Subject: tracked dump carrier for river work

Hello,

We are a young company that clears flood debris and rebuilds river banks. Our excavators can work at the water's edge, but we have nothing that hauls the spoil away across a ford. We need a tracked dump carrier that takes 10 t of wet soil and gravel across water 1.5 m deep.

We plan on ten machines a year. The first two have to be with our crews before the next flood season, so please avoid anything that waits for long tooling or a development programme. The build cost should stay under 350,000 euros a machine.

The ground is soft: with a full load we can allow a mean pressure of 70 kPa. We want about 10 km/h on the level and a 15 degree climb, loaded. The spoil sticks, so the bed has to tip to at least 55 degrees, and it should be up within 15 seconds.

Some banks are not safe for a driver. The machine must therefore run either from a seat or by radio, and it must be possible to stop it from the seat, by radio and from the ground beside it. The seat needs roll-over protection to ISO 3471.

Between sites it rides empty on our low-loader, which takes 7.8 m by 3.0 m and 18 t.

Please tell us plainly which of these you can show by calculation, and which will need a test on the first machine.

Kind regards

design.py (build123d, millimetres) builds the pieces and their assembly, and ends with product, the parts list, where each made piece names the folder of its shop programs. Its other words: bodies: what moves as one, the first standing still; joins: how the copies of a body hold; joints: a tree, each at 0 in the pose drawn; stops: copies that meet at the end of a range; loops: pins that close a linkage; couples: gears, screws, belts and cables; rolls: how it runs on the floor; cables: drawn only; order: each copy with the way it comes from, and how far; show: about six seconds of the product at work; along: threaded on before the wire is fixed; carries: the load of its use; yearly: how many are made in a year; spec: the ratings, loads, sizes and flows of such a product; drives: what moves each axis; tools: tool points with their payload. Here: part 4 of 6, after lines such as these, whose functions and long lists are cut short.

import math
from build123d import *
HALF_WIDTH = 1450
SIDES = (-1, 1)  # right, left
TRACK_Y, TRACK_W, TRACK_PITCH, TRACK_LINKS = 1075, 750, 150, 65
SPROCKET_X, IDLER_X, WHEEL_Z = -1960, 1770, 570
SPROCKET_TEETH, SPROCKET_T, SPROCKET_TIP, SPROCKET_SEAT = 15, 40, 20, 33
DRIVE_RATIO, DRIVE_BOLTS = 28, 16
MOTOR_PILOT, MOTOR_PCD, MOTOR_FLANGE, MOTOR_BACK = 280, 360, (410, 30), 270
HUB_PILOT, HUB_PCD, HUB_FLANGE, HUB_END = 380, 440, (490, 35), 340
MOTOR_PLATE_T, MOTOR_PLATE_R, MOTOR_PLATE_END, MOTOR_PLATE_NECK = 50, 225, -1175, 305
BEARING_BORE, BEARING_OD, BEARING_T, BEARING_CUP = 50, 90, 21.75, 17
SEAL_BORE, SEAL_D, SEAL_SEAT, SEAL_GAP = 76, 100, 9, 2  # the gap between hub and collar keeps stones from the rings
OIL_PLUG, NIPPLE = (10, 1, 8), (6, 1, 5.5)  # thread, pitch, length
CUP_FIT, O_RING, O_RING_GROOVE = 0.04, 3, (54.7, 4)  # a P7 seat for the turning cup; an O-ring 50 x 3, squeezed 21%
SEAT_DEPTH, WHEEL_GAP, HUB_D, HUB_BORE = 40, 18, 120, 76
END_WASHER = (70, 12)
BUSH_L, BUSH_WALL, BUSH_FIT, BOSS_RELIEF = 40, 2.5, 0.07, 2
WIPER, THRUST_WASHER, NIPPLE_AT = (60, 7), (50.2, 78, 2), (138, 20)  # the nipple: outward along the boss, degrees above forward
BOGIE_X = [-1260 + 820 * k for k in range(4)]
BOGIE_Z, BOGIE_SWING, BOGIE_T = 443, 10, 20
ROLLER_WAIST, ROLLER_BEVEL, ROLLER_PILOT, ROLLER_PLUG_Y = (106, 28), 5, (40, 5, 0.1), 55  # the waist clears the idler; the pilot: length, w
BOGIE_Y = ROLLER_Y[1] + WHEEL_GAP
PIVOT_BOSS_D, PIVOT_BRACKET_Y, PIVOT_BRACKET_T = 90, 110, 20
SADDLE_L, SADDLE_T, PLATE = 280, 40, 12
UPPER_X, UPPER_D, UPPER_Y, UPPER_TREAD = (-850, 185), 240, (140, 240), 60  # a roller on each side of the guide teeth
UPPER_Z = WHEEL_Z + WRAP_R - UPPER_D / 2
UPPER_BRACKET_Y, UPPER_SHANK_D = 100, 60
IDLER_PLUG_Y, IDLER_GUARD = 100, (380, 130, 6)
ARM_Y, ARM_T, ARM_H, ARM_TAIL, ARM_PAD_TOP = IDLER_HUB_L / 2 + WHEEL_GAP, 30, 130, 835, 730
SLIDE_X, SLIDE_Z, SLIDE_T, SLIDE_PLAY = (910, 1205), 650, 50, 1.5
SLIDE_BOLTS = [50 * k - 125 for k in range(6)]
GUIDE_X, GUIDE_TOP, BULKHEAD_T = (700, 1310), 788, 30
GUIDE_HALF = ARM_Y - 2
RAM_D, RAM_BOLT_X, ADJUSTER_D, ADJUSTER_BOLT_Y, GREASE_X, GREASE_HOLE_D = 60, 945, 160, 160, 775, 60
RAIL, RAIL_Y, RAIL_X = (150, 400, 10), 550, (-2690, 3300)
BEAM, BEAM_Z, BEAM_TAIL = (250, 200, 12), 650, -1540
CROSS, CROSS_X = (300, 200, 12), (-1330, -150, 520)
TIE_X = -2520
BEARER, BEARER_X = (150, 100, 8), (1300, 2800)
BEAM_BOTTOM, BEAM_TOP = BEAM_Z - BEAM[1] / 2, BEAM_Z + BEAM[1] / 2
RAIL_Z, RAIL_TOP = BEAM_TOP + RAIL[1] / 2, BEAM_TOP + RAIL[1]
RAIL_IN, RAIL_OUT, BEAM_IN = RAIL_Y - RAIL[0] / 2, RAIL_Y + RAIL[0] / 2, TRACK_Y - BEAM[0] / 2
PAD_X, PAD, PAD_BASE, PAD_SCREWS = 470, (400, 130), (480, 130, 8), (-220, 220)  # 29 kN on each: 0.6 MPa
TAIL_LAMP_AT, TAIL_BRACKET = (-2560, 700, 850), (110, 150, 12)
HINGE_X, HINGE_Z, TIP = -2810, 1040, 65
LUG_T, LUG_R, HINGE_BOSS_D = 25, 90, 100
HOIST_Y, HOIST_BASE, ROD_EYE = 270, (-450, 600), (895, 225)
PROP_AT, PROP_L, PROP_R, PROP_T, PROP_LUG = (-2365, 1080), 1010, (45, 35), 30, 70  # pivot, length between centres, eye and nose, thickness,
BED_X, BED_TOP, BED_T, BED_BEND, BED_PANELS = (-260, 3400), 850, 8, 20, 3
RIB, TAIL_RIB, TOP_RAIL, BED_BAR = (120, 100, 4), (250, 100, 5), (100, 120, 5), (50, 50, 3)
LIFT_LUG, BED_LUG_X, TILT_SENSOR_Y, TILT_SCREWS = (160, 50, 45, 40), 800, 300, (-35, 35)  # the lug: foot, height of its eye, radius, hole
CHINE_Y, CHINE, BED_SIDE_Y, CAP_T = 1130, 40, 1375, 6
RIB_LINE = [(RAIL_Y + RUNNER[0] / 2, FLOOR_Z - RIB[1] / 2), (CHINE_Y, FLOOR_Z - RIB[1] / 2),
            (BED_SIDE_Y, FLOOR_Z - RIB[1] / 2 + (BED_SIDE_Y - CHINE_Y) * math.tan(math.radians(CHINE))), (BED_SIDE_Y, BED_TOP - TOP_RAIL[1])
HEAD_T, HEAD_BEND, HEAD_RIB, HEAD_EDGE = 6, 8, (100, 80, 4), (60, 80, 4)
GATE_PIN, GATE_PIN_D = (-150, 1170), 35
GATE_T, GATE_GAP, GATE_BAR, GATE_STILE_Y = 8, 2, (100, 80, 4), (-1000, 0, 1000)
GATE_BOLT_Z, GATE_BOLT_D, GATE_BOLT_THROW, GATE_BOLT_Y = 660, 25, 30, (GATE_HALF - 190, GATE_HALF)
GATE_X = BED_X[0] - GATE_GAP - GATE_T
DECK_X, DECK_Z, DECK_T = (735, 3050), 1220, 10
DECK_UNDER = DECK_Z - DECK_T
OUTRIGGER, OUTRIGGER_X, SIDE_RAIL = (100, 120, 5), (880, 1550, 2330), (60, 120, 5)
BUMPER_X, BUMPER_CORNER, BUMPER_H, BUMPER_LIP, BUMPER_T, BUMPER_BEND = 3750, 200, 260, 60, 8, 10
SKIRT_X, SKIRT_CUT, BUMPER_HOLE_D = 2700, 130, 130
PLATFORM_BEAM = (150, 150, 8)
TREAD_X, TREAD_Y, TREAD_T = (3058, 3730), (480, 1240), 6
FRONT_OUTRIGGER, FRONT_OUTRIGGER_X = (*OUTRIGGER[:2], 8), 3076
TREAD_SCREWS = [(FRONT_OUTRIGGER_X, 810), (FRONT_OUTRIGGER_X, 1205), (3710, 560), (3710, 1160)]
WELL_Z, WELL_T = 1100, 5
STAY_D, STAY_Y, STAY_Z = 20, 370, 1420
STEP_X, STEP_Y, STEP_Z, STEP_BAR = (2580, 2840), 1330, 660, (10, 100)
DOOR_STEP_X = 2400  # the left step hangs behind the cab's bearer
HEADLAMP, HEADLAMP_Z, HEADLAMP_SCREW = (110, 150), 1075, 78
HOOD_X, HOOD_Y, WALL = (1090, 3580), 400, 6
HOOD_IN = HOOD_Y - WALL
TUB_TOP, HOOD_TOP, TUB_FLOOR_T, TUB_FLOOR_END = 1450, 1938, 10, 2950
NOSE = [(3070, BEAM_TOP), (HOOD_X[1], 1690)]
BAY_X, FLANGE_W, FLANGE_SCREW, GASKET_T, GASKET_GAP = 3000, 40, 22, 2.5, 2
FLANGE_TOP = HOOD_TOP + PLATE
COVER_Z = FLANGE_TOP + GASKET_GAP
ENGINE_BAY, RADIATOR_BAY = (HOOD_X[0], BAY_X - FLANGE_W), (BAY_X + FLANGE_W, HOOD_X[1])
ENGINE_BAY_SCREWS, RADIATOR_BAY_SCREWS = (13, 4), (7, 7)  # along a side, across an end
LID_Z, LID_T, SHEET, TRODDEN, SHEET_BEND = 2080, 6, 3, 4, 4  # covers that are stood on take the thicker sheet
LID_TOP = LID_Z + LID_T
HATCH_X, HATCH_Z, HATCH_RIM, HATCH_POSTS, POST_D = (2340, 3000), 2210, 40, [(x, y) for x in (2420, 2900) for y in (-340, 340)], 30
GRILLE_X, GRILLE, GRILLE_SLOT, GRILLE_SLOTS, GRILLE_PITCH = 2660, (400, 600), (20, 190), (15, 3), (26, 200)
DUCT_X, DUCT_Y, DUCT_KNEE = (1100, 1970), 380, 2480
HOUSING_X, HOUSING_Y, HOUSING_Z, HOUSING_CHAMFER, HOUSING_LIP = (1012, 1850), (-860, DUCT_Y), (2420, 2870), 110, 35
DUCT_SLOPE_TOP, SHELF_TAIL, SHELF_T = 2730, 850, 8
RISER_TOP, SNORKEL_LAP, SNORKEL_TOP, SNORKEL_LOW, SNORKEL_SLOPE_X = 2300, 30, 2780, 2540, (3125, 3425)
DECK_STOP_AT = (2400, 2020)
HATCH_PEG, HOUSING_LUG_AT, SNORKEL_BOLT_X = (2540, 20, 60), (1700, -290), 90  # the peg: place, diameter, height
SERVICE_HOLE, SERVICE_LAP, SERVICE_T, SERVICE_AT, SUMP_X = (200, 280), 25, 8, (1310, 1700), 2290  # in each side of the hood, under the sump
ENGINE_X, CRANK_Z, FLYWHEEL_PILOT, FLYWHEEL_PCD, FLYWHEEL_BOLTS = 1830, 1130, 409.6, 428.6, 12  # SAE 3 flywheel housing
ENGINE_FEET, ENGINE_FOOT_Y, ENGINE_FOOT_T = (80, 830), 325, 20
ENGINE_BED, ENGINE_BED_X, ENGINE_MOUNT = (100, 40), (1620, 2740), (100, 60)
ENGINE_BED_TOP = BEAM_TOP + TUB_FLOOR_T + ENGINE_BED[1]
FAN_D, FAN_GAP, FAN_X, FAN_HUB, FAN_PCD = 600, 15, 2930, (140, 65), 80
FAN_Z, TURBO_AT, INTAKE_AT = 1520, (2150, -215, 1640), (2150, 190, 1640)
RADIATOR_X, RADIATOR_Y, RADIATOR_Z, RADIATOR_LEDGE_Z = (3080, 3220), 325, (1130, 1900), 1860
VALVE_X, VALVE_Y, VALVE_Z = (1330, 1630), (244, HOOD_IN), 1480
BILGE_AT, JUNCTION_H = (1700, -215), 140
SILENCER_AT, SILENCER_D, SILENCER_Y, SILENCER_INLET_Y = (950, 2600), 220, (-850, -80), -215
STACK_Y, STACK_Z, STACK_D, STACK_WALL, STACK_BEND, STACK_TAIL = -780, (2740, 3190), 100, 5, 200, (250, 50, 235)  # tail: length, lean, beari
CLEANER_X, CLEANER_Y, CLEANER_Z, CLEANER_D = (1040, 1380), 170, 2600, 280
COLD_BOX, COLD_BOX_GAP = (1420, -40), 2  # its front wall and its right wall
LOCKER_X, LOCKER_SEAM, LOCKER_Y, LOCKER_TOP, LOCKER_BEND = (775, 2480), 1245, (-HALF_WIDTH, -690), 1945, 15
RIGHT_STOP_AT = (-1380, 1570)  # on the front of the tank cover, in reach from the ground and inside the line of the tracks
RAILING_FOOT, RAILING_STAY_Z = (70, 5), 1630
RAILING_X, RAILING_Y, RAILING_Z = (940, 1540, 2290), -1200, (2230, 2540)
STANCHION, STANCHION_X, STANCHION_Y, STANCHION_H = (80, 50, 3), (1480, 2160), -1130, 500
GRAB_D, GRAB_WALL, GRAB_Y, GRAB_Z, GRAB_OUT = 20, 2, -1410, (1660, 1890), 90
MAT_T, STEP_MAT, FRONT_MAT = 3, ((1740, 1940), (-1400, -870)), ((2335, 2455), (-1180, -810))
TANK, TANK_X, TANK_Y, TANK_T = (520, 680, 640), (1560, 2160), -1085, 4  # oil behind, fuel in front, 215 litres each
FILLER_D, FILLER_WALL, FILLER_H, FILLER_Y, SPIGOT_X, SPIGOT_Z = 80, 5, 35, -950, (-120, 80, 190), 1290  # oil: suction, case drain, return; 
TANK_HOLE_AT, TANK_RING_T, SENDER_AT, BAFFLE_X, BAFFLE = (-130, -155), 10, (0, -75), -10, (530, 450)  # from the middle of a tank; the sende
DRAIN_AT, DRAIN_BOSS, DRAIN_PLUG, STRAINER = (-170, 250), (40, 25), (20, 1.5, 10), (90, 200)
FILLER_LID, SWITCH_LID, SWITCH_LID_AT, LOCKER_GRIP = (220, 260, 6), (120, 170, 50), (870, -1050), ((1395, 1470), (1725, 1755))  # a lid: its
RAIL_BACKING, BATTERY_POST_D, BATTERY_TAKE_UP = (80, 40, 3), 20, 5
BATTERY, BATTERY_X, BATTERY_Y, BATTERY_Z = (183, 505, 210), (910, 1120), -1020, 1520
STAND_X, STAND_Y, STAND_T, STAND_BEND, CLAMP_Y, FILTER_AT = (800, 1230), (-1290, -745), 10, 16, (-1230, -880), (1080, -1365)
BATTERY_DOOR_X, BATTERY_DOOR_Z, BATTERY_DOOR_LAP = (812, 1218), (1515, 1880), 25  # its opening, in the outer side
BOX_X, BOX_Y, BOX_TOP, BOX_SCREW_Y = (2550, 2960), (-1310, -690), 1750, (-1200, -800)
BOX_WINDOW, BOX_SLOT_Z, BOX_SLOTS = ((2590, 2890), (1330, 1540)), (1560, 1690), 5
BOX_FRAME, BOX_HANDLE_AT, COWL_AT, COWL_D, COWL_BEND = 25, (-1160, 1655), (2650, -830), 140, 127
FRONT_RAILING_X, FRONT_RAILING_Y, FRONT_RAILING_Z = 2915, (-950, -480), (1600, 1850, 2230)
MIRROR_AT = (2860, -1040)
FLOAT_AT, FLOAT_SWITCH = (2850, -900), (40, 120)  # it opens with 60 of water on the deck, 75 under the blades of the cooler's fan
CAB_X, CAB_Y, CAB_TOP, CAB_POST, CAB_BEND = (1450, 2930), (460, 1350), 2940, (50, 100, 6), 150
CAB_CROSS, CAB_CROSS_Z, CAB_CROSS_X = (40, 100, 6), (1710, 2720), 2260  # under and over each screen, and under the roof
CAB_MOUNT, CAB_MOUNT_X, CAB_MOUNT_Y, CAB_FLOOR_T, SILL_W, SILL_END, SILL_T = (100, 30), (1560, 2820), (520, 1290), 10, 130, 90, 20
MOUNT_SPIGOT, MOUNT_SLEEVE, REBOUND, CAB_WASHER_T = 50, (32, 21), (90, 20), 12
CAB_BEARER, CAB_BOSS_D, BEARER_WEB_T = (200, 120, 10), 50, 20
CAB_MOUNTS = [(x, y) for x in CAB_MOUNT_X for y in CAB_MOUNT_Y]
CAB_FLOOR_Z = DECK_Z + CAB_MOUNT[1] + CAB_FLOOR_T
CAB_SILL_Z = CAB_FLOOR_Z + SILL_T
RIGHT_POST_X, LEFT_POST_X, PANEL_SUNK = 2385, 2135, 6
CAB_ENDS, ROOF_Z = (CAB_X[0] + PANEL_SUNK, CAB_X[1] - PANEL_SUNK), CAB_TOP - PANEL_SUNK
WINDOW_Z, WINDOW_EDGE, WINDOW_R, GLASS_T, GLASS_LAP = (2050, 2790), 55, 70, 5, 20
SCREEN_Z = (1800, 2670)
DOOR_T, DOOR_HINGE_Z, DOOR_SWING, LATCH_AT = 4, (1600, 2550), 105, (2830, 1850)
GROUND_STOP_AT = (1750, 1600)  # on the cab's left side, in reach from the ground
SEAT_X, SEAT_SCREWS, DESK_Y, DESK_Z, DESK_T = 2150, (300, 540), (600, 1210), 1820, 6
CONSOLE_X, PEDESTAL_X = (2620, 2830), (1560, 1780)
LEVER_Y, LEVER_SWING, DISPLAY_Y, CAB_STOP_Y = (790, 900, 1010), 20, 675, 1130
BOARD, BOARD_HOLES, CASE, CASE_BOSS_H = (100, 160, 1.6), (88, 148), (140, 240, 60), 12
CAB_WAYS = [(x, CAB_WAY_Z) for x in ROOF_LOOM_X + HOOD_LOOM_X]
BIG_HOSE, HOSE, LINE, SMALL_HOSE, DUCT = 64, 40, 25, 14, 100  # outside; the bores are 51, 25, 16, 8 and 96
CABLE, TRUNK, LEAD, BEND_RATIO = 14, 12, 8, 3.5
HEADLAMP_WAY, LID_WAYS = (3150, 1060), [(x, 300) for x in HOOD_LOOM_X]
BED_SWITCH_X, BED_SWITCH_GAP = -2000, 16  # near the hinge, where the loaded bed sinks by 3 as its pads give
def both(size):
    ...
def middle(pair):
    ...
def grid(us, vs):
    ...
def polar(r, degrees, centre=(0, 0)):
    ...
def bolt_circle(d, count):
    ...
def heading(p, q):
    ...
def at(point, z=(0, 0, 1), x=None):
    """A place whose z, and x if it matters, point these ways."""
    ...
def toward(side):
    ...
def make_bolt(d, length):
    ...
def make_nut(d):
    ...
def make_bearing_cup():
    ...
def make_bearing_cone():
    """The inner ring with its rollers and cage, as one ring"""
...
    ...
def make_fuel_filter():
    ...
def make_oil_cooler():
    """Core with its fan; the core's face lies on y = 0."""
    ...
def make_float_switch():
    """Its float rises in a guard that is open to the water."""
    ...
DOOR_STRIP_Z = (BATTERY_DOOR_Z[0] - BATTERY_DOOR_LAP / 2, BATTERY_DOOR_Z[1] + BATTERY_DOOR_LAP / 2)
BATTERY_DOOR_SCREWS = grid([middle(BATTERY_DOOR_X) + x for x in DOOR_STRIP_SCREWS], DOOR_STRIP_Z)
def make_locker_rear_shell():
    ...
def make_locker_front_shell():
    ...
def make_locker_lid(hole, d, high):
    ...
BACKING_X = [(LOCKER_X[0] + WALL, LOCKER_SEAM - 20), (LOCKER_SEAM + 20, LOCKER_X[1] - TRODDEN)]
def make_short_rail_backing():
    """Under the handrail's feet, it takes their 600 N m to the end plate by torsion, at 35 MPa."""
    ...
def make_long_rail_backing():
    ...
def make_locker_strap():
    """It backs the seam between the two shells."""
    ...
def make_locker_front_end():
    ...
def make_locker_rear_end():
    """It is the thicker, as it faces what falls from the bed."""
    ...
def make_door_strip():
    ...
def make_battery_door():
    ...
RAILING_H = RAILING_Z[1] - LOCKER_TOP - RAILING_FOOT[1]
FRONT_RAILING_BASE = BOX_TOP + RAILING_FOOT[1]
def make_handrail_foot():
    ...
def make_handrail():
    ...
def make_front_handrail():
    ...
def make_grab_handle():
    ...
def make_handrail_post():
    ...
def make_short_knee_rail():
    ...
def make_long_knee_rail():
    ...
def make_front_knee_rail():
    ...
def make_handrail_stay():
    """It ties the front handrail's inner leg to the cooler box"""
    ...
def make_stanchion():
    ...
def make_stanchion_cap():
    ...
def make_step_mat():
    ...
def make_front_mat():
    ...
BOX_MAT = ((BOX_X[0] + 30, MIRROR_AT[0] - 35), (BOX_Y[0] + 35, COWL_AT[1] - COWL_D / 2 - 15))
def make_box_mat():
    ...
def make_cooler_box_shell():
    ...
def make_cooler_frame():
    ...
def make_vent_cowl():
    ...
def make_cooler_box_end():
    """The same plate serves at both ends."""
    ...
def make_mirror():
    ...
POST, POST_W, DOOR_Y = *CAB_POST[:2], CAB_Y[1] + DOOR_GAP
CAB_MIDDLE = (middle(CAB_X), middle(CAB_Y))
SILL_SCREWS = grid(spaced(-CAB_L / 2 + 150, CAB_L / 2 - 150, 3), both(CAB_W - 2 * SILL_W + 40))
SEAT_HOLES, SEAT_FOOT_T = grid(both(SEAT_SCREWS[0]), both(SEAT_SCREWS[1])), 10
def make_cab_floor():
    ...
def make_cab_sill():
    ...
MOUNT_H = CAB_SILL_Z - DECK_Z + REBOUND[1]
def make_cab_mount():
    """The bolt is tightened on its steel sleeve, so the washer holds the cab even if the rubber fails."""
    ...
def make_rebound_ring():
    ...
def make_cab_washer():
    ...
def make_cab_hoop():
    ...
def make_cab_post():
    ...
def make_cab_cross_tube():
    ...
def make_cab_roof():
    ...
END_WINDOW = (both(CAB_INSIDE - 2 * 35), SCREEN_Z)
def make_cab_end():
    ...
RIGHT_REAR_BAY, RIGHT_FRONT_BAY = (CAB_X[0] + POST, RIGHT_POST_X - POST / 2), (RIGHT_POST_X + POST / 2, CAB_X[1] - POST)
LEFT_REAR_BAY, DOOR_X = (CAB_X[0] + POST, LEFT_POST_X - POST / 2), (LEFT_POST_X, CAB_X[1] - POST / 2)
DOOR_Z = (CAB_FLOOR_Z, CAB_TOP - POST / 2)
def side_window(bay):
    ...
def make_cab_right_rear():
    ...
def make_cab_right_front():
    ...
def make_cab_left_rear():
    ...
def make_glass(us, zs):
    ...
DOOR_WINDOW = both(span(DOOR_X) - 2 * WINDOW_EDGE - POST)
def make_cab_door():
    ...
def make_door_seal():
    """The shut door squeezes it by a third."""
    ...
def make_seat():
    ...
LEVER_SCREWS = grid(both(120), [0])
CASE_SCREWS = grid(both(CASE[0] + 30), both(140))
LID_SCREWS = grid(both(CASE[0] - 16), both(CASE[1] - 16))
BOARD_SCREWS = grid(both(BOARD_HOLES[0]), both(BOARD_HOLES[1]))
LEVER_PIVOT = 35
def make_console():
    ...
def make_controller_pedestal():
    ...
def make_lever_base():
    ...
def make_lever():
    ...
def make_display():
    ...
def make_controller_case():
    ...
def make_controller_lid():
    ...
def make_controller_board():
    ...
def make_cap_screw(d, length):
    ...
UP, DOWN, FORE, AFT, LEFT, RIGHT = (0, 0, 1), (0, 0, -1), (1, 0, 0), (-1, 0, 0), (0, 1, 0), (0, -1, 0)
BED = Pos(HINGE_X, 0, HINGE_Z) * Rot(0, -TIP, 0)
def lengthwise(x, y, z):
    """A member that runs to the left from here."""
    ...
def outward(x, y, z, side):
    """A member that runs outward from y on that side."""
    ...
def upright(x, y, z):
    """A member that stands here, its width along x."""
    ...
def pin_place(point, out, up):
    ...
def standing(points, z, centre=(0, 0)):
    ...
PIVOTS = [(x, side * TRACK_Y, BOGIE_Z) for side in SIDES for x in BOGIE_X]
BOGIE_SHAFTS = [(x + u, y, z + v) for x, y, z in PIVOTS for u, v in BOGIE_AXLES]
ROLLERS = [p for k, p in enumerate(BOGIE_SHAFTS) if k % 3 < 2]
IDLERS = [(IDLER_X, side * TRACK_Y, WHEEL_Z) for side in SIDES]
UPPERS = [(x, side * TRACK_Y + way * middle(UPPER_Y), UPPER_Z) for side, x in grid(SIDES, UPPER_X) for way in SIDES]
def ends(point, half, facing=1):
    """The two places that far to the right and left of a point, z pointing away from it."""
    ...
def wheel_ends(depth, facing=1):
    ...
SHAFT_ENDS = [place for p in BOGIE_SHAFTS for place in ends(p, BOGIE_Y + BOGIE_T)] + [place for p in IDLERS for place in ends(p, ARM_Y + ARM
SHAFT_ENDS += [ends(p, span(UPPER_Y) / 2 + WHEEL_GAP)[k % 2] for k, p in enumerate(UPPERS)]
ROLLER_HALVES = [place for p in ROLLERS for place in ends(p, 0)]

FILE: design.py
PIVOT_BOSSES = [at(p, toward(math.copysign(1, p[1])), (u, 0, v)) for p in PIVOTS for u, v in [polar(1, NIPPLE_AT[1])]]

OIL_PLUGS = [half * in_port(HUB_D / 2 - 0.5, ROLLER_PLUG_Y) for half in ROLLER_HALVES] + [at(p, LEFT, FORE) * in_port(HUB_D / 2 - 0.5, IDLER_PLUG_Y) for p in IDLERS]
OIL_PLUGS += [at(p, LEFT, FORE) * in_port(UPPER_D / 2 - 0.5, 0) for p in UPPERS]
DRIVES = [at((SPROCKET_X, side * BEAM_IN, WHEEL_Z), toward(side), FORE) for side in SIDES]
HOIST_ANGLE = heading(HOIST_BASE, tipped(ROD_EYE))
HOIST_WAY, HOIST_UP = [(u, 0, v) for u, v in (polar(1, HOIST_ANGLE), polar(1, HOIST_ANGLE - 90))]
HOISTS = [at((HOIST_BASE[0], side * HOIST_Y, HOIST_BASE[1]), HOIST_UP, HOIST_WAY) for side in SIDES]
LUG_Y = [side * HOIST_Y + way * (CYLINDER_GRIP - LUG_T) / 2 for side in SIDES for way in SIDES]
PIN_Y = HOIST_Y - CYLINDER_GRIP / 2
BASE_PINS = [pin_place((HOIST_BASE[0], side * PIN_Y, HOIST_BASE[1]), toward(-side), FORE) for side in SIDES]
ROD_PINS = [BED * pin_place((ROD_EYE[0], side * PIN_Y, ROD_EYE[1]), toward(-side), UP) for side in SIDES]
HINGE_PINS = [BED * pin_place((0, side * (RAIL_Y + HINGE_GRIP / 2), 0), toward(side), UP) for side in SIDES]
HINGES = [(HINGE_X, side * RAIL_Y, HINGE_Z) for side in SIDES]
TAIL_RIB_X = BED_X[0] + TAIL_RIB[0] / 2
BELT_FROM = (-RAIL_Y + HEAD_RIB[0] / 2, HEAD_RIB[0] / 2)
ACROSS = Rot(0, 0, 90)
GATE_PINS = [BED * at((GATE_PIN[0], side * (BED_SIDE_Y + GATE_PIN_L / 2), GATE_PIN[1]), toward(side)) for side in SIDES]
GATE_PINS += [at((PROP_AT[0], GATE_PIN_L / 2, PROP_AT[1]), LEFT)]  # the prop turns on the same pin
TILT_SENSOR = BED * at((BED_X[0] + TAIL_RIB[0], TILT_SENSOR_Y, RIB_LINE[0][1]), FORE, LEFT)
GATE_BOLTS = [BED * at((GATE_BOLT_X, side * middle(GATE_BOLT_Y), GATE_BOLT_Z), (0, 0, side), FORE) for side in SIDES]
GATE_BAR_X = GATE_X - GATE_BAR[1] / 2
CORNERS = [Pos(BUMPER_X - BUMPER_CORNER / 2, side * (HALF_WIDTH - BUMPER_CORNER / 2), DECK_UNDER) * Rot(0, 0, 90 + 45 * side) for side in SIDES]
HEADLAMPS = [corner * at((0, 0, HEADLAMP_Z - DECK_UNDER), RIGHT, FORE) for corner in CORNERS]
TANKS = [Pos(x, TANK_Y, DECK_Z) for x in TANK_X]
TANK_TOP = WALL + TANK[2]
SPIGOTS = [tank * at((x, TANK[1] / 2, SPIGOT_Z - DECK_Z), LEFT, AFT) for tank, xs in zip(TANKS, (SPIGOT_X, SPIGOT_X[:2])) for x in xs]
SERVICE_HOLES = [at((SERVICE_AT[0], side * HOOD_Y, SERVICE_AT[1]), toward(side), FORE) for side in SIDES] + [at((SUMP_X, 0, BEAM_TOP), DOWN, FORE)]
SERVICE_HOLES += [tank * Pos(*TANK_HOLE_AT, TANK_TOP + TANK_T + TANK_RING_T) for tank in TANKS]
SENDERS = [place * Pos(*SENDER_AT, GASKET_GAP + SERVICE_T) for place in SERVICE_HOLES[3:]]
LEDGES = [Pos(middle(VALVE_X), side * middle(VALVE_Y), VALVE_Z) for side in SIDES]
LOCKER, COOLER_BOX = Pos(0, LOCKER_Y[0], DECK_Z), Pos(0, BOX_Y[0], DECK_Z)
STOP_BUTTONS = [at((DECK_STOP_AT[0], -HOOD_Y, DECK_STOP_AT[1]), RIGHT), Pos(middle(CONSOLE_X), CAB_STOP_Y, DESK_Z), at((GROUND_STOP_AT[0], CAB_Y[1] - PANEL_SUNK, GROUND_STOP_AT[1]), LEFT),
                at((LOCKER_X[1], *RIGHT_STOP_AT), FORE)]
OUTRIGGERS = [*((-1, x) for x in OUTRIGGER_X), (1, OUTRIGGER_X[0])]  # under the cab, its bearers take their place
HOOP_Y = (CAB_Y[0] + POST_W / 2, CAB_Y[1] - POST_W / 2)
CAB_CROSSES = [lengthwise(x + way * (SHEET + CAB_CROSS[0] / 2), CAB_Y[0] + POST_W, z) for x, way in zip(CAB_ENDS, (1, -1)) for z in CAB_CROSS_Z]
CAB_CROSSES += [at((CAB_CROSS_X, CAB_Y[0] + POST_W, ROOF_Z - SHEET - CAB_CROSS[0] / 2), FORE, LEFT)]
CASE_AT = (middle(PEDESTAL_X), middle(DESK_Y))
LATCH = at((LATCH_AT[0], DOOR_Y + DOOR_T, LATCH_AT[1]), LEFT, FORE)
WALLS = [("Tub rear wall-1", REAR_WAYS, lambda y, z: at((HOOD_X[0] + WALL, y, z), AFT)), ("Right tub side-1", RIGHT_WAYS, lambda x, z: at((x, -HOOD_IN, z), RIGHT)),
         ("Left tub side-1", LEFT_WAYS, lambda x, z: at((x, HOOD_IN, z), LEFT)), ("Fan wall-1", FAN_WALL_WAYS, lambda y, z: at((BAY_X + WALL / 2, y, z), AFT))]


def grommets(d):
    """The wall and the place of each grommet of that size."""
    return [(wall, place(*way)) for wall, ways, place in WALLS for way in ways.get(d, [])]


def pane(x, y, z, way):
    return at((x, y, z), way, LEFT if way in (FORE, AFT) else FORE)


if __name__ == "__main__":
    def placed(piece, places):
        return [place * piece for place in places]

    assembly = Compound(children=[
        *placed(make_frame_rail(), [Pos(RAIL_X[0], side * RAIL_Y, RAIL_Z) for side in SIDES]),  # Frame rail
        *placed(make_rail_cap(), [Pos(x, side * RAIL_Y, RAIL_Z) for x in (RAIL_X[0] - PLATE, RAIL_X[1]) for side in SIDES]),  # Rail cap
        *placed(make_cross_member(), [lengthwise(x, -BEAM_IN, BEAM_Z) for x in CROSS_X[1:]]),  # Cross member
        lengthwise(CROSS_X[0], MOTOR_PLATE_T - BEAM_IN, BEAM_Z) * make_rear_cross_member(),  # Rear cross member-1
        lengthwise(TIE_X, -RAIL_IN, RAIL_Z) * make_rear_tie(),  # Rear tie-1
        *placed(make_tub_bearer(), [lengthwise(x, -RAIL_OUT, BEAM_TOP - BEARER[1] / 2) for x in BEARER_X]),  # Tub bearer
        *placed(make_track_beam(), [Pos(BEAM_TAIL, side * TRACK_Y, BEAM_Z) for side in SIDES]),  # Track beam
        *placed(make_beam_cap(), [Pos(BEAM_TAIL - PLATE, side * TRACK_Y, BEAM_Z) for side in SIDES]),  # Beam cap
        *placed(make_motor_plate(), [Pos(SPROCKET_X, side * (BEAM_IN - MOTOR_PLATE_T / 2), WHEEL_Z) for side in SIDES]),  # Motor plate
        *placed(make_guide_bulkhead(), [Pos(GUIDE_X[0], side * TRACK_Y, SLIDE_Z) for side in SIDES]),  # Guide bulkhead
        *placed(make_guide_side(), [Pos(GUIDE_X[0], side * TRACK_Y + way * (GUIDE_HALF - PLATE / 2), SLIDE_Z) for side, way in grid(SIDES, SIDES)]),  # Guide side
        *placed(make_guide_floor(), [Pos(GUIDE_X[0], side * TRACK_Y, BEAM_BOTTOM - PLATE) for side in SIDES]),  # Guide floor
        *placed(make_guide_plate(), [Pos(GUIDE_X[0], side * TRACK_Y, GUIDE_TOP) for side in SIDES]),  # Guide plate
        *placed(make_bogie_saddle(), [Pos(x, side * TRACK_Y, BEAM_BOTTOM) for side, x in grid(SIDES, BOGIE_X)]),  # Bogie saddle
        *placed(make_pivot_bracket(), [Pos(x, y + way * PIVOT_BRACKET_Y, z) for x, y, z in PIVOTS for way in SIDES]),  # Pivot bracket
        *placed(make_pivot_boss(), PIVOT_BOSSES),  # Pivot boss
        *placed(make_upper_bracket(), [Pos(x, side * TRACK_Y + way * UPPER_BRACKET_Y, UPPER_Z) for side, x in grid(SIDES, UPPER_X) for way in SIDES]),  # Upper bracket
        *placed(make_upper_shaft(), [at((x, side * TRACK_Y, UPPER_Z), toward(side)) for side, x in grid(SIDES, UPPER_X)]),  # Upper shaft
        *placed(make_hinge_lug(), [Pos(x, y + way * (RAIL[0] - LUG_T) / 2, z) for x, y, z in HINGES for way in SIDES]),  # Hinge lug
        *placed(make_hinge_boss(), [at(p, LEFT) for p in HINGES]),  # Hinge boss
        *placed(make_cylinder_lug(), [Pos(HOIST_BASE[0], y, HOIST_BASE[1]) * Rot(0, 90, 0) for y in LUG_Y]),  # Cylinder lug
        *placed(make_tail_bracket(), [Pos(TAIL_LAMP_AT[0], side * TAIL_LAMP_AT[1], TAIL_LAMP_AT[2]) for side in SIDES]),  # Tail bracket
        *placed(make_prop_lug(), [Pos(PROP_AT[0], side * GATE_POST_Y, PROP_AT[1]) for side in SIDES]),  # Prop lug
        *placed(make_outrigger_plate(), [outward(x, RAIL_OUT, DECK_UNDER, side) for side, x in OUTRIGGERS + grid(SIDES, [FRONT_OUTRIGGER_X])]),  # Outrigger plate
        *placed(make_outrigger(), [outward(x, OUTRIGGER_Y[0], DECK_UNDER - OUTRIGGER[1] / 2, side) for side, x in OUTRIGGERS]),  # Outrigger
        *placed(make_front_outrigger(), [outward(FRONT_OUTRIGGER_X, OUTRIGGER_Y[0], DECK_UNDER - OUTRIGGER[1] / 2, side) for side in SIDES]),  # Front outrigger
        *placed(make_bearer_plate(), [outward(x, RAIL_OUT, DECK_UNDER, 1) for x in CAB_MOUNT_X]),  # Bearer plate
        *placed(make_cab_bearer(), [outward(x, OUTRIGGER_Y[0], DECK_UNDER - CAB_BEARER[1] / 2, 1) for x in CAB_MOUNT_X]),  # Cab bearer
        *placed(make_bearer_web(), [Pos(x + u, RAIL_IN, RAIL_TOP) for x, u in grid(CAB_MOUNT_X, both(CAB_BEARER[0] - BEARER_WEB_T))]),  # Bearer web
        *placed(make_cab_boss(), standing(CAB_MOUNTS, DECK_UNDER)),  # Cab boss
        *placed(make_side_rail(), [Pos(DECK_X[0], side * (HALF_WIDTH - SIDE_RAIL[0] / 2), DECK_UNDER - SIDE_RAIL[1] / 2) for side in SIDES]),  # Side rail
        *placed(make_platform_beam(), [Pos(RAIL_X[1] + PLATE, side * RAIL_Y, RAIL_TOP - PLATFORM_BEAM[1] / 2) for side in SIDES]),  # Platform beam
        Pos(RAIL_X[1] + PLATE, 0, WELL_Z) * make_well_plate(),  # Well plate-1
        Pos(BUMPER_X, 0, DECK_UNDER) * ACROSS * make_bumper(),  # Bumper-1
        *placed(make_bumper_corner(), CORNERS),  # Bumper corner
        Pos(SKIRT_X, -HALF_WIDTH, DECK_UNDER) * make_right_skirt(),  # Right skirt-1
        Pos(SKIRT_X, HALF_WIDTH, DECK_UNDER) * make_left_skirt(),  # Left skirt-1
        Pos(DECK_X[0], -HOOD_Y, DECK_Z) * make_right_deck(),  # Right deck-1
        Pos(DECK_X[0], HOOD_Y, DECK_Z) * make_left_deck(),  # Left deck-1
        *placed(make_foot_step(), [Pos(x, side * STEP_Y, DECK_UNDER) for x, side in zip((STEP_X[0], DOOR_STEP_X), SIDES)]),  # Foot step
        *placed(make_stay(), [Pos(STAY_LINE[0][0], side * STAY_Y, STAY_Z) * Rot(0, -heading(*STAY_LINE), 0) for side in SIDES]),  # Stay
        Pos(HOOD_X[0], 0, BEAM_TOP) * make_tub_floor(),  # Tub floor-1
        Pos(NOSE[0][0], 0, BEAM_TOP) * make_tub_nose(),  # Tub nose-1
        Pos(HOOD_X[0], 0, BEAM_TOP) * make_tub_rear_wall(),  # Tub rear wall-1
        Pos(HOOD_X[0], WALL / 2 - HOOD_Y, BEAM_TOP) * make_right_tub_side(),  # Right tub side-1
        Pos(HOOD_X[0], HOOD_Y - WALL / 2, BEAM_TOP) * make_left_tub_side(),  # Left tub side-1
        *placed(make_hood_side(), [Pos(HOOD_X[0], side * (HOOD_Y - WALL / 2), TUB_TOP) for side in SIDES]),  # Hood side
        Pos(NOSE[1][0], 0, NOSE[1][1]) * make_hood_front(),  # Hood front-1
        Pos(BAY_X, 0, BEAM_TOP) * make_fan_wall(),  # Fan wall-1
        Pos(middle(ENGINE_BAY), 0, HOOD_TOP) * make_engine_bay_flange(),  # Engine bay flange-1
        Pos(middle(RADIATOR_BAY), 0, HOOD_TOP) * make_radiator_bay_flange(),  # Radiator bay flange-1
        *placed(make_engine_bed(), [Pos(ENGINE_BED_X[0], side * ENGINE_FOOT_Y, ENGINE_BED_TOP) for side in SIDES]),  # Engine bed
        *placed(make_radiator_ledge(), [at((middle(RADIATOR_X), side * HOOD_IN, RADIATOR_LEDGE_Z), UP, (side, 0, 0)) for side in SIDES]),  # Radiator ledge
        *placed(make_valve_ledge(), LEDGES),  # Valve ledge
        Pos(middle(STAND_X), middle(STAND_Y), BATTERY_Z) * make_battery_stand(),  # Battery stand-1
        *placed(make_battery_post(), standing(BATTERY_SCREWS, BATTERY_Z)),  # Battery post

        *placed(make_bush(BEARING_BORE), [place for p in PIVOTS for place in ends(p, PIVOT_BOSS_L / 2 - WIPER[1] - BUSH_L)]),  # Pivot bush
        *placed(make_pivot_wiper(), [place for p in PIVOTS for place in ends(p, PIVOT_BOSS_L / 2 - WIPER[1])]),  # Pivot wiper
        *placed(make_grease_nipple(), [boss * in_port(PIVOT_BOSS_D / 2, NIPPLE_AT[0]) for boss in PIVOT_BOSSES]),  # Grease nipple
        *placed(make_thrust_washer(), [place for p in PIVOTS for place in ends(p, BOGIE_Y, -1)]),  # Thrust washer
        *placed(make_bogie_plate(), [Pos(x, y + way * (BOGIE_Y + BOGIE_T / 2), z) for x, y, z in PIVOTS for way in SIDES]),  # Bogie plate
        *placed(make_bogie_shaft(), [at(p, LEFT) for p in BOGIE_SHAFTS]),  # Bogie shaft
        *placed(make_roller_half(), ROLLER_HALVES),  # Roller half
        *placed(make_roller_pilot(), [at(p, LEFT) for p in ROLLERS]),  # Roller pilot
        *placed(make_idler_hub(), [at(p, LEFT, FORE) for p in IDLERS]),  # Idler hub
        *placed(make_idler_disc(), [at(p, LEFT) for p in IDLERS]),  # Idler disc
        *placed(make_idler_shaft(), [at(p, LEFT) for p in IDLERS]),  # Idler shaft
        *placed(make_upper_roller(), [at(p, LEFT, FORE) for p in UPPERS]),  # Upper roller
        *placed(make_bearing_cup(), wheel_ends(SEAT_DEPTH)),  # Bearing cup
        *placed(make_bearing_cone(), wheel_ends(SEAT_DEPTH)),  # Bearing cone
        *placed(make_face_seal(), wheel_ends(-SEAL_GAP / 2, -1)),  # Shaft seal
        *placed(make_face_seal(), wheel_ends(-SEAL_GAP / 2)),  # Collar seal
        *placed(make_screw_plug(OIL_PLUG[0], OIL_PLUG[2]), OIL_PLUGS),  # Oil plug
        *placed(make_o_ring(), wheel_ends(SEAT_DEPTH - BEARING_T - O_RING_GROOVE[1] / 2)),  # Collar O-ring
        *placed(make_seal_collar(), wheel_ends(SEAT_DEPTH - BEARING_T)),  # Seal collar
        *placed(make_end_washer(), SHAFT_ENDS),  # End washer
        *placed(make_bolt(20, 40), [place * Pos(0, 0, END_WASHER[1]) for place in SHAFT_ENDS]),  # Shaft bolt
        *placed(make_track_adjuster(), [Pos(GUIDE_X[0], side * TRACK_Y, SLIDE_Z) for side in SIDES]),  # Track adjuster
        *placed(make_adjuster_ram(), [Pos(GUIDE_X[0], side * TRACK_Y, SLIDE_Z) for side in SIDES]),  # Adjuster ram
        *placed(make_bolt(12, 40), [at((GUIDE_X[0] + 20, side * TRACK_Y + way * ADJUSTER_BOLT_Y, SLIDE_Z), FORE) for side, way in grid(SIDES, SIDES)]),  # Adjuster bolt
        *placed(make_slide_block(), [Pos(middle(SLIDE_X), side * TRACK_Y, SLIDE_Z) for side in SIDES]),  # Slide block
        *placed(make_bolt(16, 35), [Pos(RAM_BOLT_X, side * TRACK_Y, SLIDE_Z + SLIDE_T / 2 + 15) for side in SIDES]),  # Ram bolt
        *placed(make_idler_arm(), [Pos(x, y + way * (ARM_Y + ARM_T / 2), z) for x, y, z in IDLERS for way in SIDES]),  # Idler arm
        *placed(make_idler_guard(), [Pos(x, y + way * (ARM_Y - IDLER_GUARD[2] / 2), z) for x, y, z in IDLERS for way in SIDES]),  # Idler guard
        *placed(make_bolt(20, 60), [place for side, x in grid(SIDES, SLIDE_BOLTS) for place in ends((middle(SLIDE_X) + x, side * TRACK_Y, SLIDE_Z), ARM_Y + ARM_T)]),  # Arm bolt
        *placed(make_travel_motor(), DRIVES),  # Travel motor
        *placed(make_motor_rotor(), DRIVES),  # Motor rotor
        *placed(make_drive_hub(), DRIVES),  # Drive hub
        *placed(make_bolt(20, 75), [drive * at((x, y, -MOTOR_PLATE_T), DOWN) for drive in DRIVES for x, y in bolt_circle(MOTOR_PCD, DRIVE_BOLTS)]),  # Motor bolt
        *placed(make_sprocket(), [drive * Pos(0, 0, SPROCKET_OUT) for drive in DRIVES]),  # Sprocket
        *placed(make_bolt(20, 70), [drive * place for drive in DRIVES for place in standing(bolt_circle(HUB_PCD, DRIVE_BOLTS), SPROCKET_OUT + SPROCKET_T)]),  # Sprocket bolt
        *placed(make_rubber_track(), [Pos(0, side * TRACK_Y, 0) for side in SIDES]),  # Rubber track

        *placed(make_bed_pad(), standing(grid([PAD_X], both(2 * RAIL_Y)), RAIL_TOP)),  # Bed pad
        *placed(make_bolt(10, 20), standing(grid(PAD_SCREWS, both(2 * RAIL_Y)), RAIL_TOP + PAD_BASE[2], (PAD_X, 0))),  # Pad bolt
        Pos(PROP_AT[0], 0, PROP_AT[1]) * Rot(0, PROP_REST, 0) * make_bed_prop(),  # Bed prop-1
        Pos(BED_SWITCH_X, -RAIL_Y, RAIL_TOP) * make_bed_switch(),  # Bed switch-1
        *placed(make_tail_lamp(), [Pos(TAIL_LAMP_AT[0], side * TAIL_LAMP_AT[1], TAIL_LAMP_AT[2]) for side in SIDES]),  # Tail lamp
        *placed(make_headlamp(), HEADLAMPS),  # Headlamp
        *placed(make_headlamp_lens(), HEADLAMPS),  # Headlamp lens
        *placed(make_bolt(8, 12), [lamp * Pos(x, 0, 4) for lamp in HEADLAMPS for x in both(2 * HEADLAMP_SCREW)]),  # Headlamp bolt
        *placed(make_tread_panel(), [at((middle(TREAD_X), side * middle(TREAD_Y), DECK_UNDER + TREAD_T / 2), (0, 0, side), FORE) for side in SIDES]),  # Tread panel
        *placed(make_bolt(8, 16), [Pos(x, side * y, DECK_UNDER + TREAD_T) for side in SIDES for x, y in TREAD_SCREWS]),  # Tread bolt
        *placed(make_grommet(BIG_HOSE, WALL), [place for _, place in grommets(BIG_HOSE)]),  # Big grommet
        *placed(make_grommet(HOSE, WALL), [place for _, place in grommets(HOSE)]),  # Hose grommet
        *placed(make_grommet(LINE, WALL), [place for _, place in grommets(LINE)]),  # Line grommet
        *placed(make_grommet(CABLE, WALL), [place for _, place in grommets(CABLE)]),  # Cable grommet
        *placed(make_grommet(LEAD, WALL), [place for _, place in grommets(LEAD)]),  # Lead grommet
        *placed(make_hose_clamp(), [at((x, 0, BEAM_TOP), UP, (side, 0, 0)) for side, x in grid(SIDES, CROSS_X[:2])]),  # Hose clamp

        *placed(make_rubber_mount(ENGINE_MOUNT, 16, 20, 40), standing(ENGINE_MOUNTS, ENGINE_BED_TOP)),  # Engine mount
        Pos(ENGINE_X, 0, CRANK_Z) * make_engine(),  # Diesel engine-1
        *placed(make_nut(16), standing(ENGINE_MOUNTS, ENGINE_FOOT_Z + ENGINE_FOOT_T)),  # Engine nut
        Pos(FAN_X, 0, FAN_Z) * make_fan(),  # Fan-1
        *placed(make_bolt(10, 80), [at((FAN_X + FAN_HUB[1], y, FAN_Z + z), FORE) for y, z in FAN_SCREWS]),  # Fan bolt
        Pos(ENGINE_X, 0, CRANK_Z) * make_pump_stack(),  # Pump stack-1
        *placed(make_bolt(10, 35), [at((ENGINE_X - 16, y, CRANK_Z + z), AFT) for y, z in bolt_circle(FLYWHEEL_PCD, FLYWHEEL_BOLTS)]),  # Pump bolt
        Pos(*BILGE_AT, BEAM_TOP + TUB_FLOOR_T) * make_bilge_pump(),  # Bilge pump-1
        *placed(make_bolt(8, 16), standing(BILGE_SCREWS, BEAM_TOP + TUB_FLOOR_T + 6, BILGE_AT)),  # Bilge bolt
        LEDGES[0] * make_junction_box(),  # Junction box-1
        LEDGES[1] * make_valve_block(),  # Valve block-1
        *placed(make_bolt(10, 20), [ledge * place for ledge in LEDGES for place in standing(VALVE_SCREWS, 8)]),  # Valve bolt
        Pos(middle(RADIATOR_X), 0, RADIATOR_LEDGE_Z) * make_radiator(),  # Radiator-1
        *placed(make_bolt(10, 20), standing(RADIATOR_SCREWS, RADIATOR_LEDGE_Z + 8, (middle(RADIATOR_X), 0))),  # Radiator bolt

        Pos(middle(ENGINE_BAY), 0, FLANGE_TOP) * make_engine_bay_gasket(),  # Engine bay gasket-1
        Pos(middle(ENGINE_BAY), 0, COVER_Z) * make_collar_flange(),  # Collar flange-1
        *placed(make_bolt(8, 20), standing(flange_screws(ENGINE_BAY, ENGINE_BAY_SCREWS), COLLAR_Z, (middle(ENGINE_BAY), 0))),  # Collar bolt
        Pos(middle(ENGINE_BAY), WALL / 2 - HOOD_Y, COLLAR_Z) * make_right_collar_side(),  # Right collar side-1
        Pos(middle(ENGINE_BAY), HOOD_Y - WALL / 2, COLLAR_Z) * make_left_collar_side(),  # Left collar side-1
        *placed(make_collar_end(), [Pos(x, 0, COLLAR_Z) for x in (ENGINE_BAY[0] + WALL / 2, ENGINE_BAY[1] - WALL / 2)]),  # Collar end
        Pos(ENGINE_BAY[0], 0, LID_Z) * make_hood_lid(),  # Hood lid-1
        *placed(make_grommet(TRUNK, LID_T), standing(LID_WAYS, LID_Z)),  # Lid grommet
        Pos(GRILLE_X, 0, LID_TOP) * make_hatch_grille(),  # Hatch grille-1
        *placed(make_bolt(6, 10), standing(GRILLE_SCREWS, LID_TOP + SHEET, (GRILLE_X, 0))),  # Grille bolt
        *placed(make_hatch_post(), standing(HATCH_POSTS, LID_TOP)),  # Hatch post

        Pos(middle(HATCH_X), 0, HATCH_Z) * make_hatch(),  # Hatch-1
        *placed(make_hatch_end(), [Pos(x + way * TRODDEN / 2, 0, HATCH_Z + TRODDEN) for x, way in zip(HATCH_X, (1, -1))]),  # Hatch end
        Pos(HATCH_PEG[0], 0, HATCH_Z + TRODDEN) * make_hatch_peg(),  # Hatch peg-1
        *placed(make_bolt(10, 20), standing(HATCH_POSTS, HATCH_Z + TRODDEN)),  # Hatch bolt
        *placed(make_duct_side(), [Pos(DUCT_X[0], side * (DUCT_Y - SHEET / 2), LID_TOP) for side in SIDES]),  # Duct side
        Pos(DUCT_X[1], 0, LID_TOP) * make_duct_front(),  # Duct front-1
        Pos(DUCT_X[0], 0, LID_TOP) * make_duct_rear(),  # Duct rear-1
        Pos(SHELF_TAIL, 0, HOUSING_Z[0]) * make_housing_shelf(),  # Housing shelf-1
        Pos(HOUSING_X[0], 0, HOUSING_Z[0]) * make_housing_shell(),  # Housing shell-1
        Pos(HOUSING_X[1], 0, HOUSING_Z[0]) * make_housing_front(),  # Housing front-1
        Pos(HOUSING_X[0], 0, HOUSING_Z[0]) * make_housing_rear(),  # Housing rear-1
        Pos(*HOUSING_LUG_AT, HOUSING_Z[1]) * make_lifting_lug(),  # Housing lug-1
        Pos(*COLD_BOX, HOUSING_Z[0]) * make_cold_box_wall(),  # Cold box wall-1
        at((COLD_BOX[0] - SHEET, CLEANER_Y, CLEANER_Z), FORE) * make_grommet(DUCT, SHEET),  # Duct grommet-1
        *placed(make_bolt(8, 12), standing(HOUSING_SCREWS, HOUSING_Z[0] + SHEET)),  # Housing bolt
        Pos(SILENCER_AT[0], STACK_Y, SILENCER_AT[1]) * make_silencer(),  # Silencer-1
        Pos(middle(CLEANER_X), CLEANER_Y, CLEANER_Z) * make_air_cleaner(),  # Air cleaner-1
        *placed(make_bolt(8, 16), standing(SILENCER_SCREWS + CLEANER_SCREWS, HOUSING_Z[0] + 6)),  # Shelf bolt
        Pos(SILENCER_AT[0], STACK_Y, STACK_Z[0]) * make_stack_flange(),  # Stack flange-1
        Pos(SILENCER_AT[0], STACK_Y, STACK_Z[0] + STACK_FLANGE_T) * make_exhaust_stack(),  # Exhaust stack-1
        *placed(make_bolt(10, 20), standing(STACK_SCREWS, STACK_Z[0] + STACK_FLANGE_T, (SILENCER_AT[0], STACK_Y))),  # Stack bolt
        *placed(make_stop_button(), STOP_BUTTONS),  # Stop button
        *placed(make_button_nut(), [place * Pos(0, 0, -t - 6) for place, t in zip(STOP_BUTTONS, (WALL, DESK_T, SHEET, TRODDEN))]),  # Button nut
        Pos(middle(RADIATOR_BAY), 0, FLANGE_TOP) * make_radiator_bay_gasket(),  # Radiator bay gasket-1
        Pos(middle(RADIATOR_BAY), 0, COVER_Z) * make_riser_flange(),  # Riser flange-1
        *placed(make_bolt(8, 20), standing(flange_screws(RADIATOR_BAY, RADIATOR_BAY_SCREWS), COLLAR_Z, (middle(RADIATOR_BAY), 0))),  # Riser bolt
        *placed(make_riser_wall(), [Pos(middle(RADIATOR_BAY), 0, COLLAR_Z) * Rot(0, 0, a) for a in (0, 180)]),  # Riser wall
        Pos(HOOD_X[1], 0, SNORKEL_Z) * make_snorkel(),  # Snorkel-1
        Pos(RADIATOR_BAY[0], 0, SNORKEL_Z) * make_snorkel_back(),  # Snorkel back-1
        Pos(HOOD_X[1], 0, SNORKEL_TOP) * make_snorkel_brow(),  # Snorkel brow-1
        *placed(make_bolt(8, 20), [place for x, z in SNORKEL_BOLTS for place in ends((x, 0, z), SNORKEL_Y)]),  # Snorkel bolt
        *placed(make_nut(8), [place for x, z in SNORKEL_BOLTS for place in ends((x, 0, z), HOOD_Y - SHEET, -1)]),  # Snorkel nut
        *placed(make_service_gasket(), SERVICE_HOLES),  # Service gasket
        *placed(make_service_cover(), [place * Pos(0, 0, GASKET_GAP) for place in SERVICE_HOLES[:3]]),  # Service cover
        *placed(make_bolt(6, 16), [place * screw for place in SERVICE_HOLES for screw in standing(SERVICE_SCREWS, GASKET_GAP + SERVICE_T)]),  # Service bolt

        *placed(make_tank_base(), TANKS),  # Tank base
        TANKS[0] * Pos(0, 0, WALL) * make_oil_tank_wall(),  # Oil tank wall-1
        TANKS[1] * Pos(0, 0, WALL) * make_tank_inner_wall(),  # Tank inner wall-1
        *placed(make_tank_baffle(), [tank * Pos(BAFFLE_X, TANK[1] / 2 - TANK_T, WALL) for tank in TANKS]),  # Tank baffle
        *placed(make_drain_boss(), [tank * Pos(*DRAIN_AT, 0) for tank in TANKS]),  # Drain boss
        *placed(make_screw_plug(DRAIN_PLUG[0], DRAIN_PLUG[2]), [tank * at((*DRAIN_AT, -DRAIN_BOSS[1]), DOWN) for tank in TANKS]),  # Drain plug
        *placed(make_tank_ring(), [place * Pos(0, 0, -TANK_RING_T) for place in SERVICE_HOLES[3:]]),  # Tank ring
        *placed(make_tank_lid(), [place * Pos(0, 0, GASKET_GAP) for place in SERVICE_HOLES[3:]]),  # Tank lid
        *placed(make_level_sender(), SENDERS),  # Level sender
        *placed(make_tank_outer_wall(), [tank * Pos(0, 0, WALL) * Rot(0, 0, 180) for tank in TANKS]),  # Tank outer wall
        *placed(make_tank_top(), [tank * Pos(0, 0, TANK_TOP) for tank in TANKS]),  # Tank top
        *placed(make_filler_neck(), [tank * Pos(0, FILLER_Y - TANK_Y, TANK_TOP + TANK_T) for tank in TANKS]),  # Filler neck
        *placed(make_filler_cap(), [tank * Pos(0, FILLER_Y - TANK_Y, TANK_TOP + TANK_T + FILLER_H) for tank in TANKS]),  # Filler cap
        SPIGOTS[0] * make_suction_spigot(),  # Suction spigot-1
        *placed(make_return_spigot(), SPIGOTS[1:3]),  # Return spigot
        *placed(make_fuel_spigot(), SPIGOTS[3:]),  # Fuel spigot
        SPIGOTS[0] * make_suction_strainer(),  # Suction strainer-1
        SPIGOTS[0] * make_hose_end(BIG_HOSE, SUCTION_TAIL),  # Suction hose end-1
        *placed(make_hose_end(HOSE, RETURN_TAIL), SPIGOTS[1:3]),  # Return hose end
        *placed(make_hose_end(SMALL_HOSE, FUEL_TAIL), SPIGOTS[3:]),  # Fuel hose end
        *placed(make_bolt(10, 16), [tank * place for tank in TANKS for place in standing(TANK_SCREWS, WALL)]),  # Tank bolt
        *placed(make_battery(), standing(grid(BATTERY_X, [BATTERY_Y]), BATTERY_Z)),  # Battery
        Pos(middle(BATTERY_X), middle(CLAMP_Y), BATTERY_TOP) * make_battery_clamp(),  # Battery clamp-1
        *placed(make_bolt(10, 25), standing(BATTERY_SCREWS, BATTERY_TOP + WALL)),  # Battery bolt
        Pos(middle(BATTERY_X), middle(CLAMP_Y), BATTERY_TOP + WALL) * make_isolator_box(),  # Isolator box-1
        *placed(make_bolt(6, 12), standing(ISOLATOR_SCREWS, BATTERY_TOP + WALL + 6, (middle(BATTERY_X), middle(CLAMP_Y)))),  # Isolator bolt
        Pos(*FILTER_AT, DECK_Z) * make_fuel_filter(),  # Fuel filter-1
        Pos(*COOLER_AT, DECK_Z) * make_oil_cooler(),  # Oil cooler-1
        Pos(*FLOAT_AT, DECK_Z) * make_float_switch(),  # Float switch-1
        *placed(make_bolt(10, 16), standing(FILTER_SCREWS, DECK_Z + 6, FILTER_AT) + standing(COOLER_SCREWS, DECK_Z + 6, COOLER_AT)),  # Deck bolt
        Pos(LOCKER_X[0], 0, 0) * LOCKER * make_locker_rear_shell(),  # Locker rear shell-1
        Pos(LOCKER_SEAM, 0, 0) * LOCKER * make_locker_front_shell(),  # Locker front shell-1
        Pos(LOCKER_SEAM, 0, 0) * LOCKER * make_locker_strap(),  # Locker strap-1
        Pos(LOCKER_X[1], 0, 0) * LOCKER * make_locker_front_end(),  # Locker front end-1
        Pos(LOCKER_X[0], LOCKER_Y[1], DECK_Z) * Rot(0, 0, 180) * make_locker_rear_end(),  # Locker rear end-1
        *placed(make_door_strip(), [Pos(middle(BATTERY_DOOR_X), LOCKER_Y[0] + TRODDEN, z) for z in DOOR_STRIP_Z]),  # Door strip
        Pos(middle(BATTERY_DOOR_X), LOCKER_Y[0], middle(BATTERY_DOOR_Z)) * make_battery_door(),  # Battery door-1
        *placed(make_bolt(6, 16), [at((x, LOCKER_Y[0] - SHEET, z), RIGHT) for x, z in BATTERY_DOOR_SCREWS]),  # Battery door bolt
        Pos(BACKING_X[0][0], RAILING_Y, LOCKER_TOP - TRODDEN - RAIL_BACKING[1] / 2) * make_short_rail_backing(),  # Short rail backing-1
        Pos(BACKING_X[1][0], RAILING_Y, LOCKER_TOP - TRODDEN - RAIL_BACKING[1] / 2) * make_long_rail_backing(),  # Long rail backing-1
        *placed(make_locker_lid(*FILLER_LID), standing(grid(TANK_X, [FILLER_Y]), LOCKER_TOP)),  # Filler lid
        Pos(*SWITCH_LID_AT, LOCKER_TOP) * make_locker_lid(*SWITCH_LID),  # Switch lid-1
        *placed(make_handrail_foot(), [*standing(grid(RAILING_X, [RAILING_Y]), LOCKER_TOP), Pos(FRONT_RAILING_X, FRONT_RAILING_Y[0], BOX_TOP), at((FRONT_RAILING_X, BOX_Y[1], RAILING_STAY_Z), LEFT)]),  # Handrail foot
        Pos(RAILING_X[0], RAILING_Y, RAILING_Z[1] - RAILING_H) * make_handrail(),  # Handrail-1
        at((RAILING_X[1], RAILING_Y, RAILING_Z[1] - RAILING_H), FORE, UP) * make_handrail_post(),  # Handrail post-1
        Pos(RAILING_X[0], RAILING_Y, RAILING_Z[0]) * make_short_knee_rail(),  # Short knee rail-1
        Pos(RAILING_X[1], RAILING_Y, RAILING_Z[0]) * make_long_knee_rail(),  # Long knee rail-1
        *placed(make_stanchion(), [upright(x, STANCHION_Y, LOCKER_TOP) for x in STANCHION_X]),  # Stanchion
        *placed(make_stanchion_cap(), [upright(x, STANCHION_Y, LOCKER_TOP + STANCHION_H) for x in STANCHION_X]),  # Stanchion cap
        *placed(make_grab_handle(), [Pos(LOCKER_X[1], GRAB_Y, GRAB_Z[0]), at((BOX_X[1], *BOX_HANDLE_AT), LEFT, FORE)]),  # Grab handle
        Pos(*map(middle, STEP_MAT), LOCKER_TOP) * make_step_mat(),  # Step mat-1
        Pos(*map(middle, FRONT_MAT), LOCKER_TOP) * make_front_mat(),  # Front mat-1
        Pos(BOX_X[0], 0, 0) * COOLER_BOX * make_cooler_box_shell(),  # Cooler box shell-1
        *placed(make_cooler_box_end(), [Pos(BOX_X[1], 0, 0) * COOLER_BOX, Pos(BOX_X[0], BOX_Y[1], DECK_Z) * Rot(0, 0, 180)]),  # Cooler box end
        Pos(middle(BOX_WINDOW[0]), BOX_Y[0], BOX_WINDOW[1][0]) * make_cooler_frame(),  # Cooler frame-1
        Pos(*COWL_AT, BOX_TOP) * make_vent_cowl(),  # Vent cowl-1
        Pos(FRONT_RAILING_X, FRONT_RAILING_Y[0], FRONT_RAILING_BASE) * make_front_handrail(),  # Front handrail-1
        lengthwise(FRONT_RAILING_X, FRONT_RAILING_Y[0], FRONT_RAILING_Z[1]) * make_front_knee_rail(),  # Front knee rail-1
        lengthwise(FRONT_RAILING_X, BOX_Y[1] + RAILING_FOOT[1], RAILING_STAY_Z) * make_handrail_stay(),  # Handrail stay-1
        Pos(*map(middle, BOX_MAT), BOX_TOP) * make_box_mat(),  # Box mat-1
        Pos(*MIRROR_AT, BOX_TOP) * make_mirror(),  # Mirror-1
        at((*MIRROR_AT, BOX_TOP - TRODDEN), DOWN) * make_nut(12),  # Mirror nut-1
        *placed(make_bolt(10, 16), standing(LOCKER_SCREWS[:2], DECK_Z + WALL) + standing(LOCKER_SCREWS[2:] + BOX_SCREWS, DECK_Z + TRODDEN)),  # Cover bolt

        *placed(make_cab_mount(), standing(CAB_MOUNTS, DECK_Z)),  # Cab mount
        Pos(*CAB_MIDDLE, CAB_FLOOR_Z) * make_cab_floor(),  # Cab floor-1
        Pos(middle(CONSOLE_X), middle(DESK_Y), DESK_Z) * make_console(),  # Console-1
        Pos(*CASE_AT, DESK_Z) * make_controller_pedestal(),  # Controller pedestal-1
        Pos(SEAT_X, CAB_MIDDLE[1], CAB_FLOOR_Z) * make_seat(),  # Seat-1
        *placed(make_bolt(10, 20), standing(SEAT_HOLES, CAB_FLOOR_Z + SEAT_FOOT_T, (SEAT_X, CAB_MIDDLE[1]))),  # Seat bolt
        *placed(make_lever_base(), standing(grid([middle(CONSOLE_X)], LEVER_Y), DESK_Z)),  # Lever base
        *placed(make_lever(), standing(grid([middle(CONSOLE_X)], LEVER_Y), DESK_Z + LEVER_PIVOT)),  # Lever
        Pos(middle(CONSOLE_X), DISPLAY_Y, DESK_Z) * make_display(),  # Display-1
        *placed(make_bolt(6, 12), [place for y in (*LEVER_Y, DISPLAY_Y) for place in standing(LEVER_SCREWS, DESK_Z + 6, (middle(CONSOLE_X), y))]),  # Console bolt
        Pos(*CASE_AT, DESK_Z) * make_controller_case(),  # Controller case-1
        *placed(make_bolt(6, 12), standing(CASE_SCREWS, DESK_Z + 6, CASE_AT)),  # Case bolt
        Pos(*CASE_AT, DESK_Z + CASE_BOSS_H) * make_controller_board(),  # Controller board-1
        *placed(make_cap_screw(3, 8), standing(BOARD_SCREWS, DESK_Z + CASE_BOSS_H + BOARD[2], CASE_AT)),  # Board screw
        Pos(*CASE_AT, DESK_Z + CASE[2]) * make_controller_lid(),  # Controller lid-1
        *placed(make_cap_screw(4, 12), standing(LID_SCREWS, DESK_Z + CASE[2] + 4, CASE_AT)),  # Lid screw
        Pos(*CAB_MIDDLE, CAB_SILL_Z) * make_cab_sill(),  # Cab sill-1
        *placed(make_bolt(10, 30), standing(SILL_SCREWS, CAB_SILL_Z, CAB_MIDDLE)),  # Sill bolt
        *placed(make_rebound_ring(), standing(CAB_MOUNTS, CAB_SILL_Z)),  # Rebound ring
        *placed(make_cab_washer(), standing(CAB_MOUNTS, DECK_Z + MOUNT_H)),  # Cab washer
        *placed(make_bolt(20, 130), standing(CAB_MOUNTS, DECK_Z + MOUNT_H + CAB_WASHER_T)),  # Cab bolt
        *placed(make_cab_hoop(), [Pos(CAB_X[0], y, CAB_SILL_Z) for y in HOOP_Y]),  # Cab hoop
        *placed(make_cab_post(), [upright(x, y, CAB_SILL_Z) for x, y in zip((RIGHT_POST_X, LEFT_POST_X), HOOP_Y)]),  # Cab post
        *placed(make_cab_cross_tube(), CAB_CROSSES),  # Cab cross tube
        Pos(*CAB_MIDDLE, ROOF_Z) * make_cab_roof(),  # Cab roof-1
        *placed(make_cab_end(), [Pos(x, CAB_MIDDLE[1], CAB_SILL_Z) for x in (CAB_ENDS[0] + SHEET / 2, CAB_ENDS[1] - SHEET / 2)]),  # Cab end
        Pos(middle(RIGHT_REAR_BAY), CAB_Y[0] + PANEL_SUNK + SHEET / 2, CAB_SILL_Z) * make_cab_right_rear(),  # Cab right rear-1
        Pos(middle(RIGHT_FRONT_BAY), CAB_Y[0] + PANEL_SUNK + SHEET / 2, CAB_SILL_Z) * make_cab_right_front(),  # Cab right front-1
        Pos(middle(LEFT_REAR_BAY), CAB_Y[1] - PANEL_SUNK - SHEET / 2, CAB_SILL_Z) * make_cab_left_rear(),  # Cab left rear-1
        *placed(make_grommet(TRUNK, SHEET), [at((x, CAB_Y[0] + PANEL_SUNK + SHEET, z), RIGHT) for x, z in CAB_WAYS]),  # Cab grommet
        *placed(make_glass(*END_WINDOW), [pane(x, CAB_MIDDLE[1], middle(SCREEN_Z), way) for x, way in zip(CAB_ENDS, (AFT, FORE))]),  # Screen
        pane(middle(RIGHT_REAR_BAY), CAB_Y[0] + PANEL_SUNK, middle(WINDOW_Z), RIGHT) * make_glass(side_window(RIGHT_REAR_BAY), WINDOW_Z),  # Right rear glass-1
        pane(middle(RIGHT_FRONT_BAY), CAB_Y[0] + PANEL_SUNK, middle(WINDOW_Z), RIGHT) * make_glass(side_window(RIGHT_FRONT_BAY), WINDOW_Z),  # Right front glass-1
        pane(middle(LEFT_REAR_BAY), CAB_Y[1] - PANEL_SUNK, middle(WINDOW_Z), LEFT) * make_glass(side_window(LEFT_REAR_BAY), WINDOW_Z),  # Left rear glass-1
        pane(middle(DOOR_X), DOOR_Y + DOOR_T, middle(WINDOW_Z), LEFT) * make_glass(DOOR_WINDOW, WINDOW_Z),  # Door glass-1
        Pos(middle(DOOR_X), DOOR_Y, DOOR_Z[0]) * make_cab_door(),  # Cab door-1
        Pos(middle(DOOR_X), DOOR_Y, DOOR_Z[0]) * make_door_seal(),  # Door seal-1
